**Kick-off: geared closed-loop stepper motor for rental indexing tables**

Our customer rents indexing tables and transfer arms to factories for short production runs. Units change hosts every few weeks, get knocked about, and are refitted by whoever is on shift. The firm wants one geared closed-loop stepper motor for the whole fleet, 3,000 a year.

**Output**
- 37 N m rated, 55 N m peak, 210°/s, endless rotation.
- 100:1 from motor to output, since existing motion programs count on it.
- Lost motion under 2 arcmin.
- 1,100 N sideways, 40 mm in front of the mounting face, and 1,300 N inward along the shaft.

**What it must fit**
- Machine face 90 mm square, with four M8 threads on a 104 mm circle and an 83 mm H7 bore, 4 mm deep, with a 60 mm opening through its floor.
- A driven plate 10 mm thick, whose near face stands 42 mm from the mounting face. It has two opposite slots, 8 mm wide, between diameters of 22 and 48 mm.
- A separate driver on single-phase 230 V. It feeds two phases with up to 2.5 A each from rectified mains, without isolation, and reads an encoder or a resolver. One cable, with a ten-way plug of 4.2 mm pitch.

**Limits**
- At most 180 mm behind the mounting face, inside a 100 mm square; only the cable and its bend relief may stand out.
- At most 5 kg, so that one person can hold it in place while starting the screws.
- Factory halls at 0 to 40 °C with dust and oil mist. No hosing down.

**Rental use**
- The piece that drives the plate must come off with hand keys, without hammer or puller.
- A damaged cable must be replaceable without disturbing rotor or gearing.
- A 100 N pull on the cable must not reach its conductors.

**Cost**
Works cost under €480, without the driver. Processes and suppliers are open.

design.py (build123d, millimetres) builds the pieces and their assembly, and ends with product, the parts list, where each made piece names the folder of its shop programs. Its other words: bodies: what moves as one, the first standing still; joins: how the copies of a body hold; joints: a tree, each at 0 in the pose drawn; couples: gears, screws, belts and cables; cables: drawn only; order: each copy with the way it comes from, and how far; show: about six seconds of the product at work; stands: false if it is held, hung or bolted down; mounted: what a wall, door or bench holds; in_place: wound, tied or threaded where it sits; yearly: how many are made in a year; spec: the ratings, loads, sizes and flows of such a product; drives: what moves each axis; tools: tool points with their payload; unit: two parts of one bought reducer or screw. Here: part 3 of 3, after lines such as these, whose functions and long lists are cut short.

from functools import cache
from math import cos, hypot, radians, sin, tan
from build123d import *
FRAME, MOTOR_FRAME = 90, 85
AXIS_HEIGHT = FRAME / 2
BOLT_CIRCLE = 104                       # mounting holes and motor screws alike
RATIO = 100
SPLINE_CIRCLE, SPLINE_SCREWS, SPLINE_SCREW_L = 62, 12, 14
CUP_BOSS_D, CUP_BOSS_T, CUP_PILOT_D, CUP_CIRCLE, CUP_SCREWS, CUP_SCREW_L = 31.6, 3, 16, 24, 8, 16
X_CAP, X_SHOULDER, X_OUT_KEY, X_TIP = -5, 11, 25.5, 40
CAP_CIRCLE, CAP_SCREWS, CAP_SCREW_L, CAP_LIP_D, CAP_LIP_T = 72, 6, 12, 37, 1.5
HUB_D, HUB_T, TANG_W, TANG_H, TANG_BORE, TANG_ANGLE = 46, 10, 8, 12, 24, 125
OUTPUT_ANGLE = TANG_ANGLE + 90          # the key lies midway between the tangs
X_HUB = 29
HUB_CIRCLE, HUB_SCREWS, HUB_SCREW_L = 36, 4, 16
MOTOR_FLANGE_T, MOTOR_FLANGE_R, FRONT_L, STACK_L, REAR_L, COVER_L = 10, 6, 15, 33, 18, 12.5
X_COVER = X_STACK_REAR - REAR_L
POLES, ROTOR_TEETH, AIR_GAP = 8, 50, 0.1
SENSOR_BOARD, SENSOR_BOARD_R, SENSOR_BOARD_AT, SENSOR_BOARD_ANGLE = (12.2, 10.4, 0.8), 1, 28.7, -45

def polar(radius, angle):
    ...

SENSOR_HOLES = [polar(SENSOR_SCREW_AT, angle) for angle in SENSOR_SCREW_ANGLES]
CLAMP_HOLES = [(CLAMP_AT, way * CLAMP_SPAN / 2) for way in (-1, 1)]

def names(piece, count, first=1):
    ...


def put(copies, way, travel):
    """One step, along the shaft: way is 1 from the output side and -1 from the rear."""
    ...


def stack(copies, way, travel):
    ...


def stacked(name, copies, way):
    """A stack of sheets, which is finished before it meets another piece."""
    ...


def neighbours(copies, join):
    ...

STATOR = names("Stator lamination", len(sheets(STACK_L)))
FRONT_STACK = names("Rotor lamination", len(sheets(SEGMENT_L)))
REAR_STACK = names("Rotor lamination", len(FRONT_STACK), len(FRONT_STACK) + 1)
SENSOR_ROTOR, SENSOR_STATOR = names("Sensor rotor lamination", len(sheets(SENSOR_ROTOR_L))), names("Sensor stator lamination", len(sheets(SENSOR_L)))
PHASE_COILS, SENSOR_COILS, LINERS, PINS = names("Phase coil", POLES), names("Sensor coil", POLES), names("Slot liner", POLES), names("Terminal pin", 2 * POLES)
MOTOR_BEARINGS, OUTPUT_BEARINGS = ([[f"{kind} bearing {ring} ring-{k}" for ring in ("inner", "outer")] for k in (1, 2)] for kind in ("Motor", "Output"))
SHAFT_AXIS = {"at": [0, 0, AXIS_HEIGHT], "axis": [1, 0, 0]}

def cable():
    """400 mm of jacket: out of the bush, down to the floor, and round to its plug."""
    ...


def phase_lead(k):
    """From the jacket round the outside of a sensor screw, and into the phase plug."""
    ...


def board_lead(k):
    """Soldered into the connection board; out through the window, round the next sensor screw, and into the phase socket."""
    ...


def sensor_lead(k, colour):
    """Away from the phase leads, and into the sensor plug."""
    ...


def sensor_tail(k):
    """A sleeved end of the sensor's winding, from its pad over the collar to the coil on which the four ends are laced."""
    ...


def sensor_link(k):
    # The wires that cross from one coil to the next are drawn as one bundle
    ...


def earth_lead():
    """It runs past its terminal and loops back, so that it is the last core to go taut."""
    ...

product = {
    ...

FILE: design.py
    "joins": [
        # Four flush laser seams, along the roots of the notches, join all the stator's sheets; the earth pin bonds them to the rear bracket.
        *neighbours(STATOR, "weld"), ["Earth pin-1", STATOR[len(STATOR) // 2], "press"], ["Earth pin-1", "Rear bracket-1", "press"],
        # The other four stacks are bonded by their varnish: each is pressed to its height and baked at 190 C by itself.
        *neighbours(SENSOR_STATOR, "glue"), *neighbours(SENSOR_ROTOR, "glue"), *neighbours(FRONT_STACK, "glue"), *neighbours(REAR_STACK, "glue"),
        [FRONT_STACK[0], "Motor shaft-1", "glue"], [REAR_STACK[0], "Motor shaft-1", "glue"], [REAR_STACK[-1], "Rotor collar-1", "glue"],
        *neighbours([FRONT_STACK[-1], "Rotor magnet-1", REAR_STACK[0]], "glue"), ["Rotor collar-1", "Motor shaft-1", "press"], ["Seal sleeve-1", "Motor shaft-1", "press"],
        *[[copy, "Insulator-2", "tie"] for copy in PHASE_COILS], *[[copy, "Sensor insulator-2", "tie"] for copy in SENSOR_COILS],
        *[[pin, other, join] for k, pin in enumerate(PINS) for other, join in (("Insulator-2", "press"), (PHASE_COILS[k // 2], "solder"), ("Connection board-1", "solder"))],
        ["Sensor board-1", SENSOR_STATOR[-1], "glue"], ["Sensor socket-1", "Sensor board-1", "solder"],
        ["Phase socket-1", "Rear bracket-1", "glue"],     # on adhesive tape, which peels off for service
        ["Phase plug-1", "Phase socket-1", "press"], ["Sensor plug-1", "Sensor socket-1", "press"],
        # Retaining compound holds the front bearing against the wave generator's 55 N of thrust when the load drives the motor.
        [MOTOR_BEARINGS[0][1], "Front bracket-1", "glue"],
        *[[inner, "Motor shaft-1", "press"] for inner, _ in MOTOR_BEARINGS], *[[inner, "Output shaft-1", "press"] for inner, _ in OUTPUT_BEARINGS],
        ["Input seal-1", "Front bracket-1", "press"], ["Output seal-1", "Front cap-1", "press"],
        # The hub's taper is greased and its bore is dry: 83 kN on the fingers holds 80 N m before the key takes any.
        ["Drive hub-1", "Output shaft-1", "clamp"],
        # The lock nut is set with medium threadlocker on a degreased thread, and tightened to 40 N m: it closes the inner rings, and the pair's own offset gives the preload.
        # The screws are class 12.9, tightened to 9 N m at the cup, 6 at the motor, 2.5 at the hub, 1.7 at the circular spline and 1.5 for other M4.
        # All but the earth screw and the cover's carry medium threadlocker, which is not listed
    ],
    "joints": [
        {"name": "output", "type": "hinge", "on": "frame", "moves": "output", **SHAFT_AXIS},
        {"name": "rotor", "type": "hinge", "on": "frame", "moves": "rotor", **SHAFT_AXIS},
    ],
    "couples": [{"follows": "rotor", "drive": "output", "ratio": -RATIO, "between": ["Wave generator-1", "Flexspline-1"], "unit": True}],
    # The motor holds 1.6 N m at 2.5 A of sine current, and the peak asks 0.8 N m of it; the gearhead sets these ratings.
    "drives": [{"joint": "output", "by": ["Phase coil-1", "Rotor magnet-1"], "rated": 37, "peak": 55, "speed": 210, "brake": False}],
    "tools": [{"on": "Drive hub-1", "at": [X_TIP, 0, AXIS_HEIGHT], "payload_kg": 112}],
    # The driver is a box of its own on 200 to 230 V, with the fuse and the overload trip; the host's stop button cuts its supply by a contactor.
    # Phases A and B: the driver's two bridges on rectified mains, 325 V, chopped to 2.5 A at most; four 0.5 mm2 cores, phase plug (600 V, 5 A), four leads, board, pins, coils.
    # Resolver: the driver's excitation, 5 V and 20 mA, and its sine and cosine inputs; four screened cores, sensor plug (1 A), sensor board, coils.
    # Earth: one core to its own screw in the rear bracket; the earth pin and the stack's ground faces carry it on to the welded stator,
    # and bare faces and screw seats to the cover, the clamp, the resolver, the front bracket and the case.
    # There is no brake or fan. All cores and the screen, which is earthed at the driver only, share the one cable and its ten-way plug.
    "cables": [cable(), *map(phase_lead, range(4)), *map(board_lead, range(4)),
               *[sensor_lead(k, colour) for k, colour in enumerate(("white", "brown", "orange", "grey"))], *map(sensor_tail, range(4)),
               *map(sensor_link, range(POLES)), earth_lead()],
    "order": [
        # The core is welded, ground, honed and painted; the wound stator is dipped in varnish and baked.
        stacked("core", STATOR, 1),
        {"group": "terminals", "steps": [{"put": ["Insulator-2"]}, put(PINS, -1, 5)]},
        {"group": "stator", "steps": [
            {"put": ["@core"]}, put("Earth pin-1", 1, 42), put(LINERS, 1, 38), put("Insulator-1", 1, 5), put("@terminals", -1, 5),
            {"put": PHASE_COILS, "in_place": "wound"}, put("Connection board-1", -1, 4)]},
        stacked("front stack", FRONT_STACK, -1), stacked("rear stack", REAR_STACK, -1),
        stacked("sensor core", SENSOR_STATOR, -1), stacked("sensor rotor", SENSOR_ROTOR, -1),
        # The rotor is ground before its bearings go on.
        {"group": "rotor", "steps": [
            {"put": ["Motor shaft-1"]}, *stack(["@front stack", "Rotor magnet-1", "@rear stack", "Rotor collar-1"], -1, 56),
            put(MOTOR_BEARINGS[0], 1, 42), put("Seal sleeve-1", 1, 32), put(MOTOR_BEARINGS[1], -1, 24)]},
        {"group": "sensor board", "steps": [{"put": ["Sensor board-1"]}, put("Sensor socket-1", -1, 6)]},
        {"group": "sensor", "steps": [
            {"put": ["@sensor core"]}, put("Sensor insulator-1", 1, 4), put("Sensor insulator-2", -1, 4), put("@sensor board", -1, 6),
            {"put": SENSOR_COILS, "in_place": "wound"}]},
        # The rotor goes in unmagnetised, and is magnetised once the tie screws are tight. The phase socket passes through the rear bracket's window.
        {"group": "motor", "steps": [
            {"put": ["Front bracket-1"]}, put("Input seal-1", 1, 10), put("@stator", -1, 12), put("@rotor", -1, 88),
            put("Wave washer-1", -1, 14), put("Rear bracket-1", -1, 26), put(names("Tie screw", 4), 1, 58),
            put("@sensor rotor", -1, 7), put("End washer-2", -1, 4), put("End screw-2", -1, 12), put("@sensor", -1, 12),
            put(names("Sensor washer", len(SENSOR_HOLES)), -1, 6), put(names("Sensor screw", len(SENSOR_HOLES)), -1, 12), put("Phase socket-1", -1, 8),
            put("Cable bush-1", -1, 6), put("Cable clamp-1", -1, 11), put(names("Clamp screw", len(CLAMP_HOLES)), -1, 8),
            {"put": ["Phase plug-1"], "from": [0, 1, 0], "travel": 7}, {"put": ["Sensor plug-1"], "from": [0, *polar(1, SENSOR_BOARD_ANGLE + 90)], "travel": 4},
            put("Earth terminal-1", -1, 6), put("Earth washer-1", -1, 6), put("Earth screw-1", -1, 8),
            put("Rear cover-1", -1, 14), put(names("Cover screw", 4), -1, 22), {"put": ["Input key-1"], "from": [0, -1, 0], "travel": 6},
            put("Wave generator-1", 1, 22), put("End washer-1", 1, 4), put("End screw-1", 1, 12), put("Pilot O-ring-1", 1, 28)]},
        {"group": "spindle", "steps": [{"put": ["Output shaft-1"]}, put(OUTPUT_BEARINGS[0], 1, 84), put(OUTPUT_BEARINGS[1], 1, 70), put("Lock nut-1", 1, 56)]},
        {"group": "cap", "steps": [{"put": ["Front cap-1"]}, put("Output seal-1", 1, 9), put("Cap O-ring-1", -1, 5)]},
        {"group": "hub", "steps": [{"put": ["Drive hub-1"]}, put("Clamp ring-1", -1, 18), put(names("Hub screw", HUB_SCREWS), 1, 22)]},
        {"put": ["Gear case-1"]}, put("@spindle", 1, 54), put("@cap", 1, 52), put(names("Cap screw", CAP_SCREWS), 1, 18),
        put("Flexspline-1", -1, 42), put("Clamp plate-1", -1, 38), put(names("Cup screw", CUP_SCREWS), -1, 52),
        put("Circular spline-1", -1, 23), put(names("Spline screw", SPLINE_SCREWS), -1, 26),
        # The same grease packs the teeth, the wave generator and, by 3 g each, the output bearings; only the cup's coat is drawn
        put("Gear grease-1", -1, 40),
        put("@motor", -1, 34), put(names("Motor washer", 4), -1, 70), put(names("Motor screw", 4), -1, 90),
        {"put": ["Output key-1"], "from": [0, *polar(-1, OUTPUT_ANGLE)], "travel": 8}, put("@hub", 1, 32),
        {"put": ["Cable plug-1"], "from": [0, 0, 1], "travel": 20},       # it comes crimped on the cable, with the bush
    ],
    "show": [{"move": {"output": 90}, "seconds": 1}, {"move": {"output": 180}, "seconds": 1}, {"move": {"output": 360}, "seconds": 1.5},
             {"move": {"output": 240}, "seconds": 1}, {"move": {"output": 0}, "seconds": 1.8}],
    "stands": False,
    "mounted": ["Gear case-1"],
    "spec": {
        "volts": 230,                   # the driver's supply, from which the phases are not isolated
        "grams": 4000,
        "size": [X_HUB + HUB_T + TANG_H - X_COVER + COVER_L, None, FRAME],
        "mates": [["Gear case-1", f"PCD {BOLT_CIRCLE}"]],
        "loads": [{"joint": "output", "newton_metres": 55},
                  {"on": "Output shaft-1", "newtons": 1100, "way": [0, 0, -1], "at": [X_TIP, 0, AXIS_HEIGHT]},
                  {"on": "Output shaft-1", "newtons": 1300, "way": [-1, 0, 0], "at": [X_TIP, 0, AXIS_HEIGHT]}],
    },
}
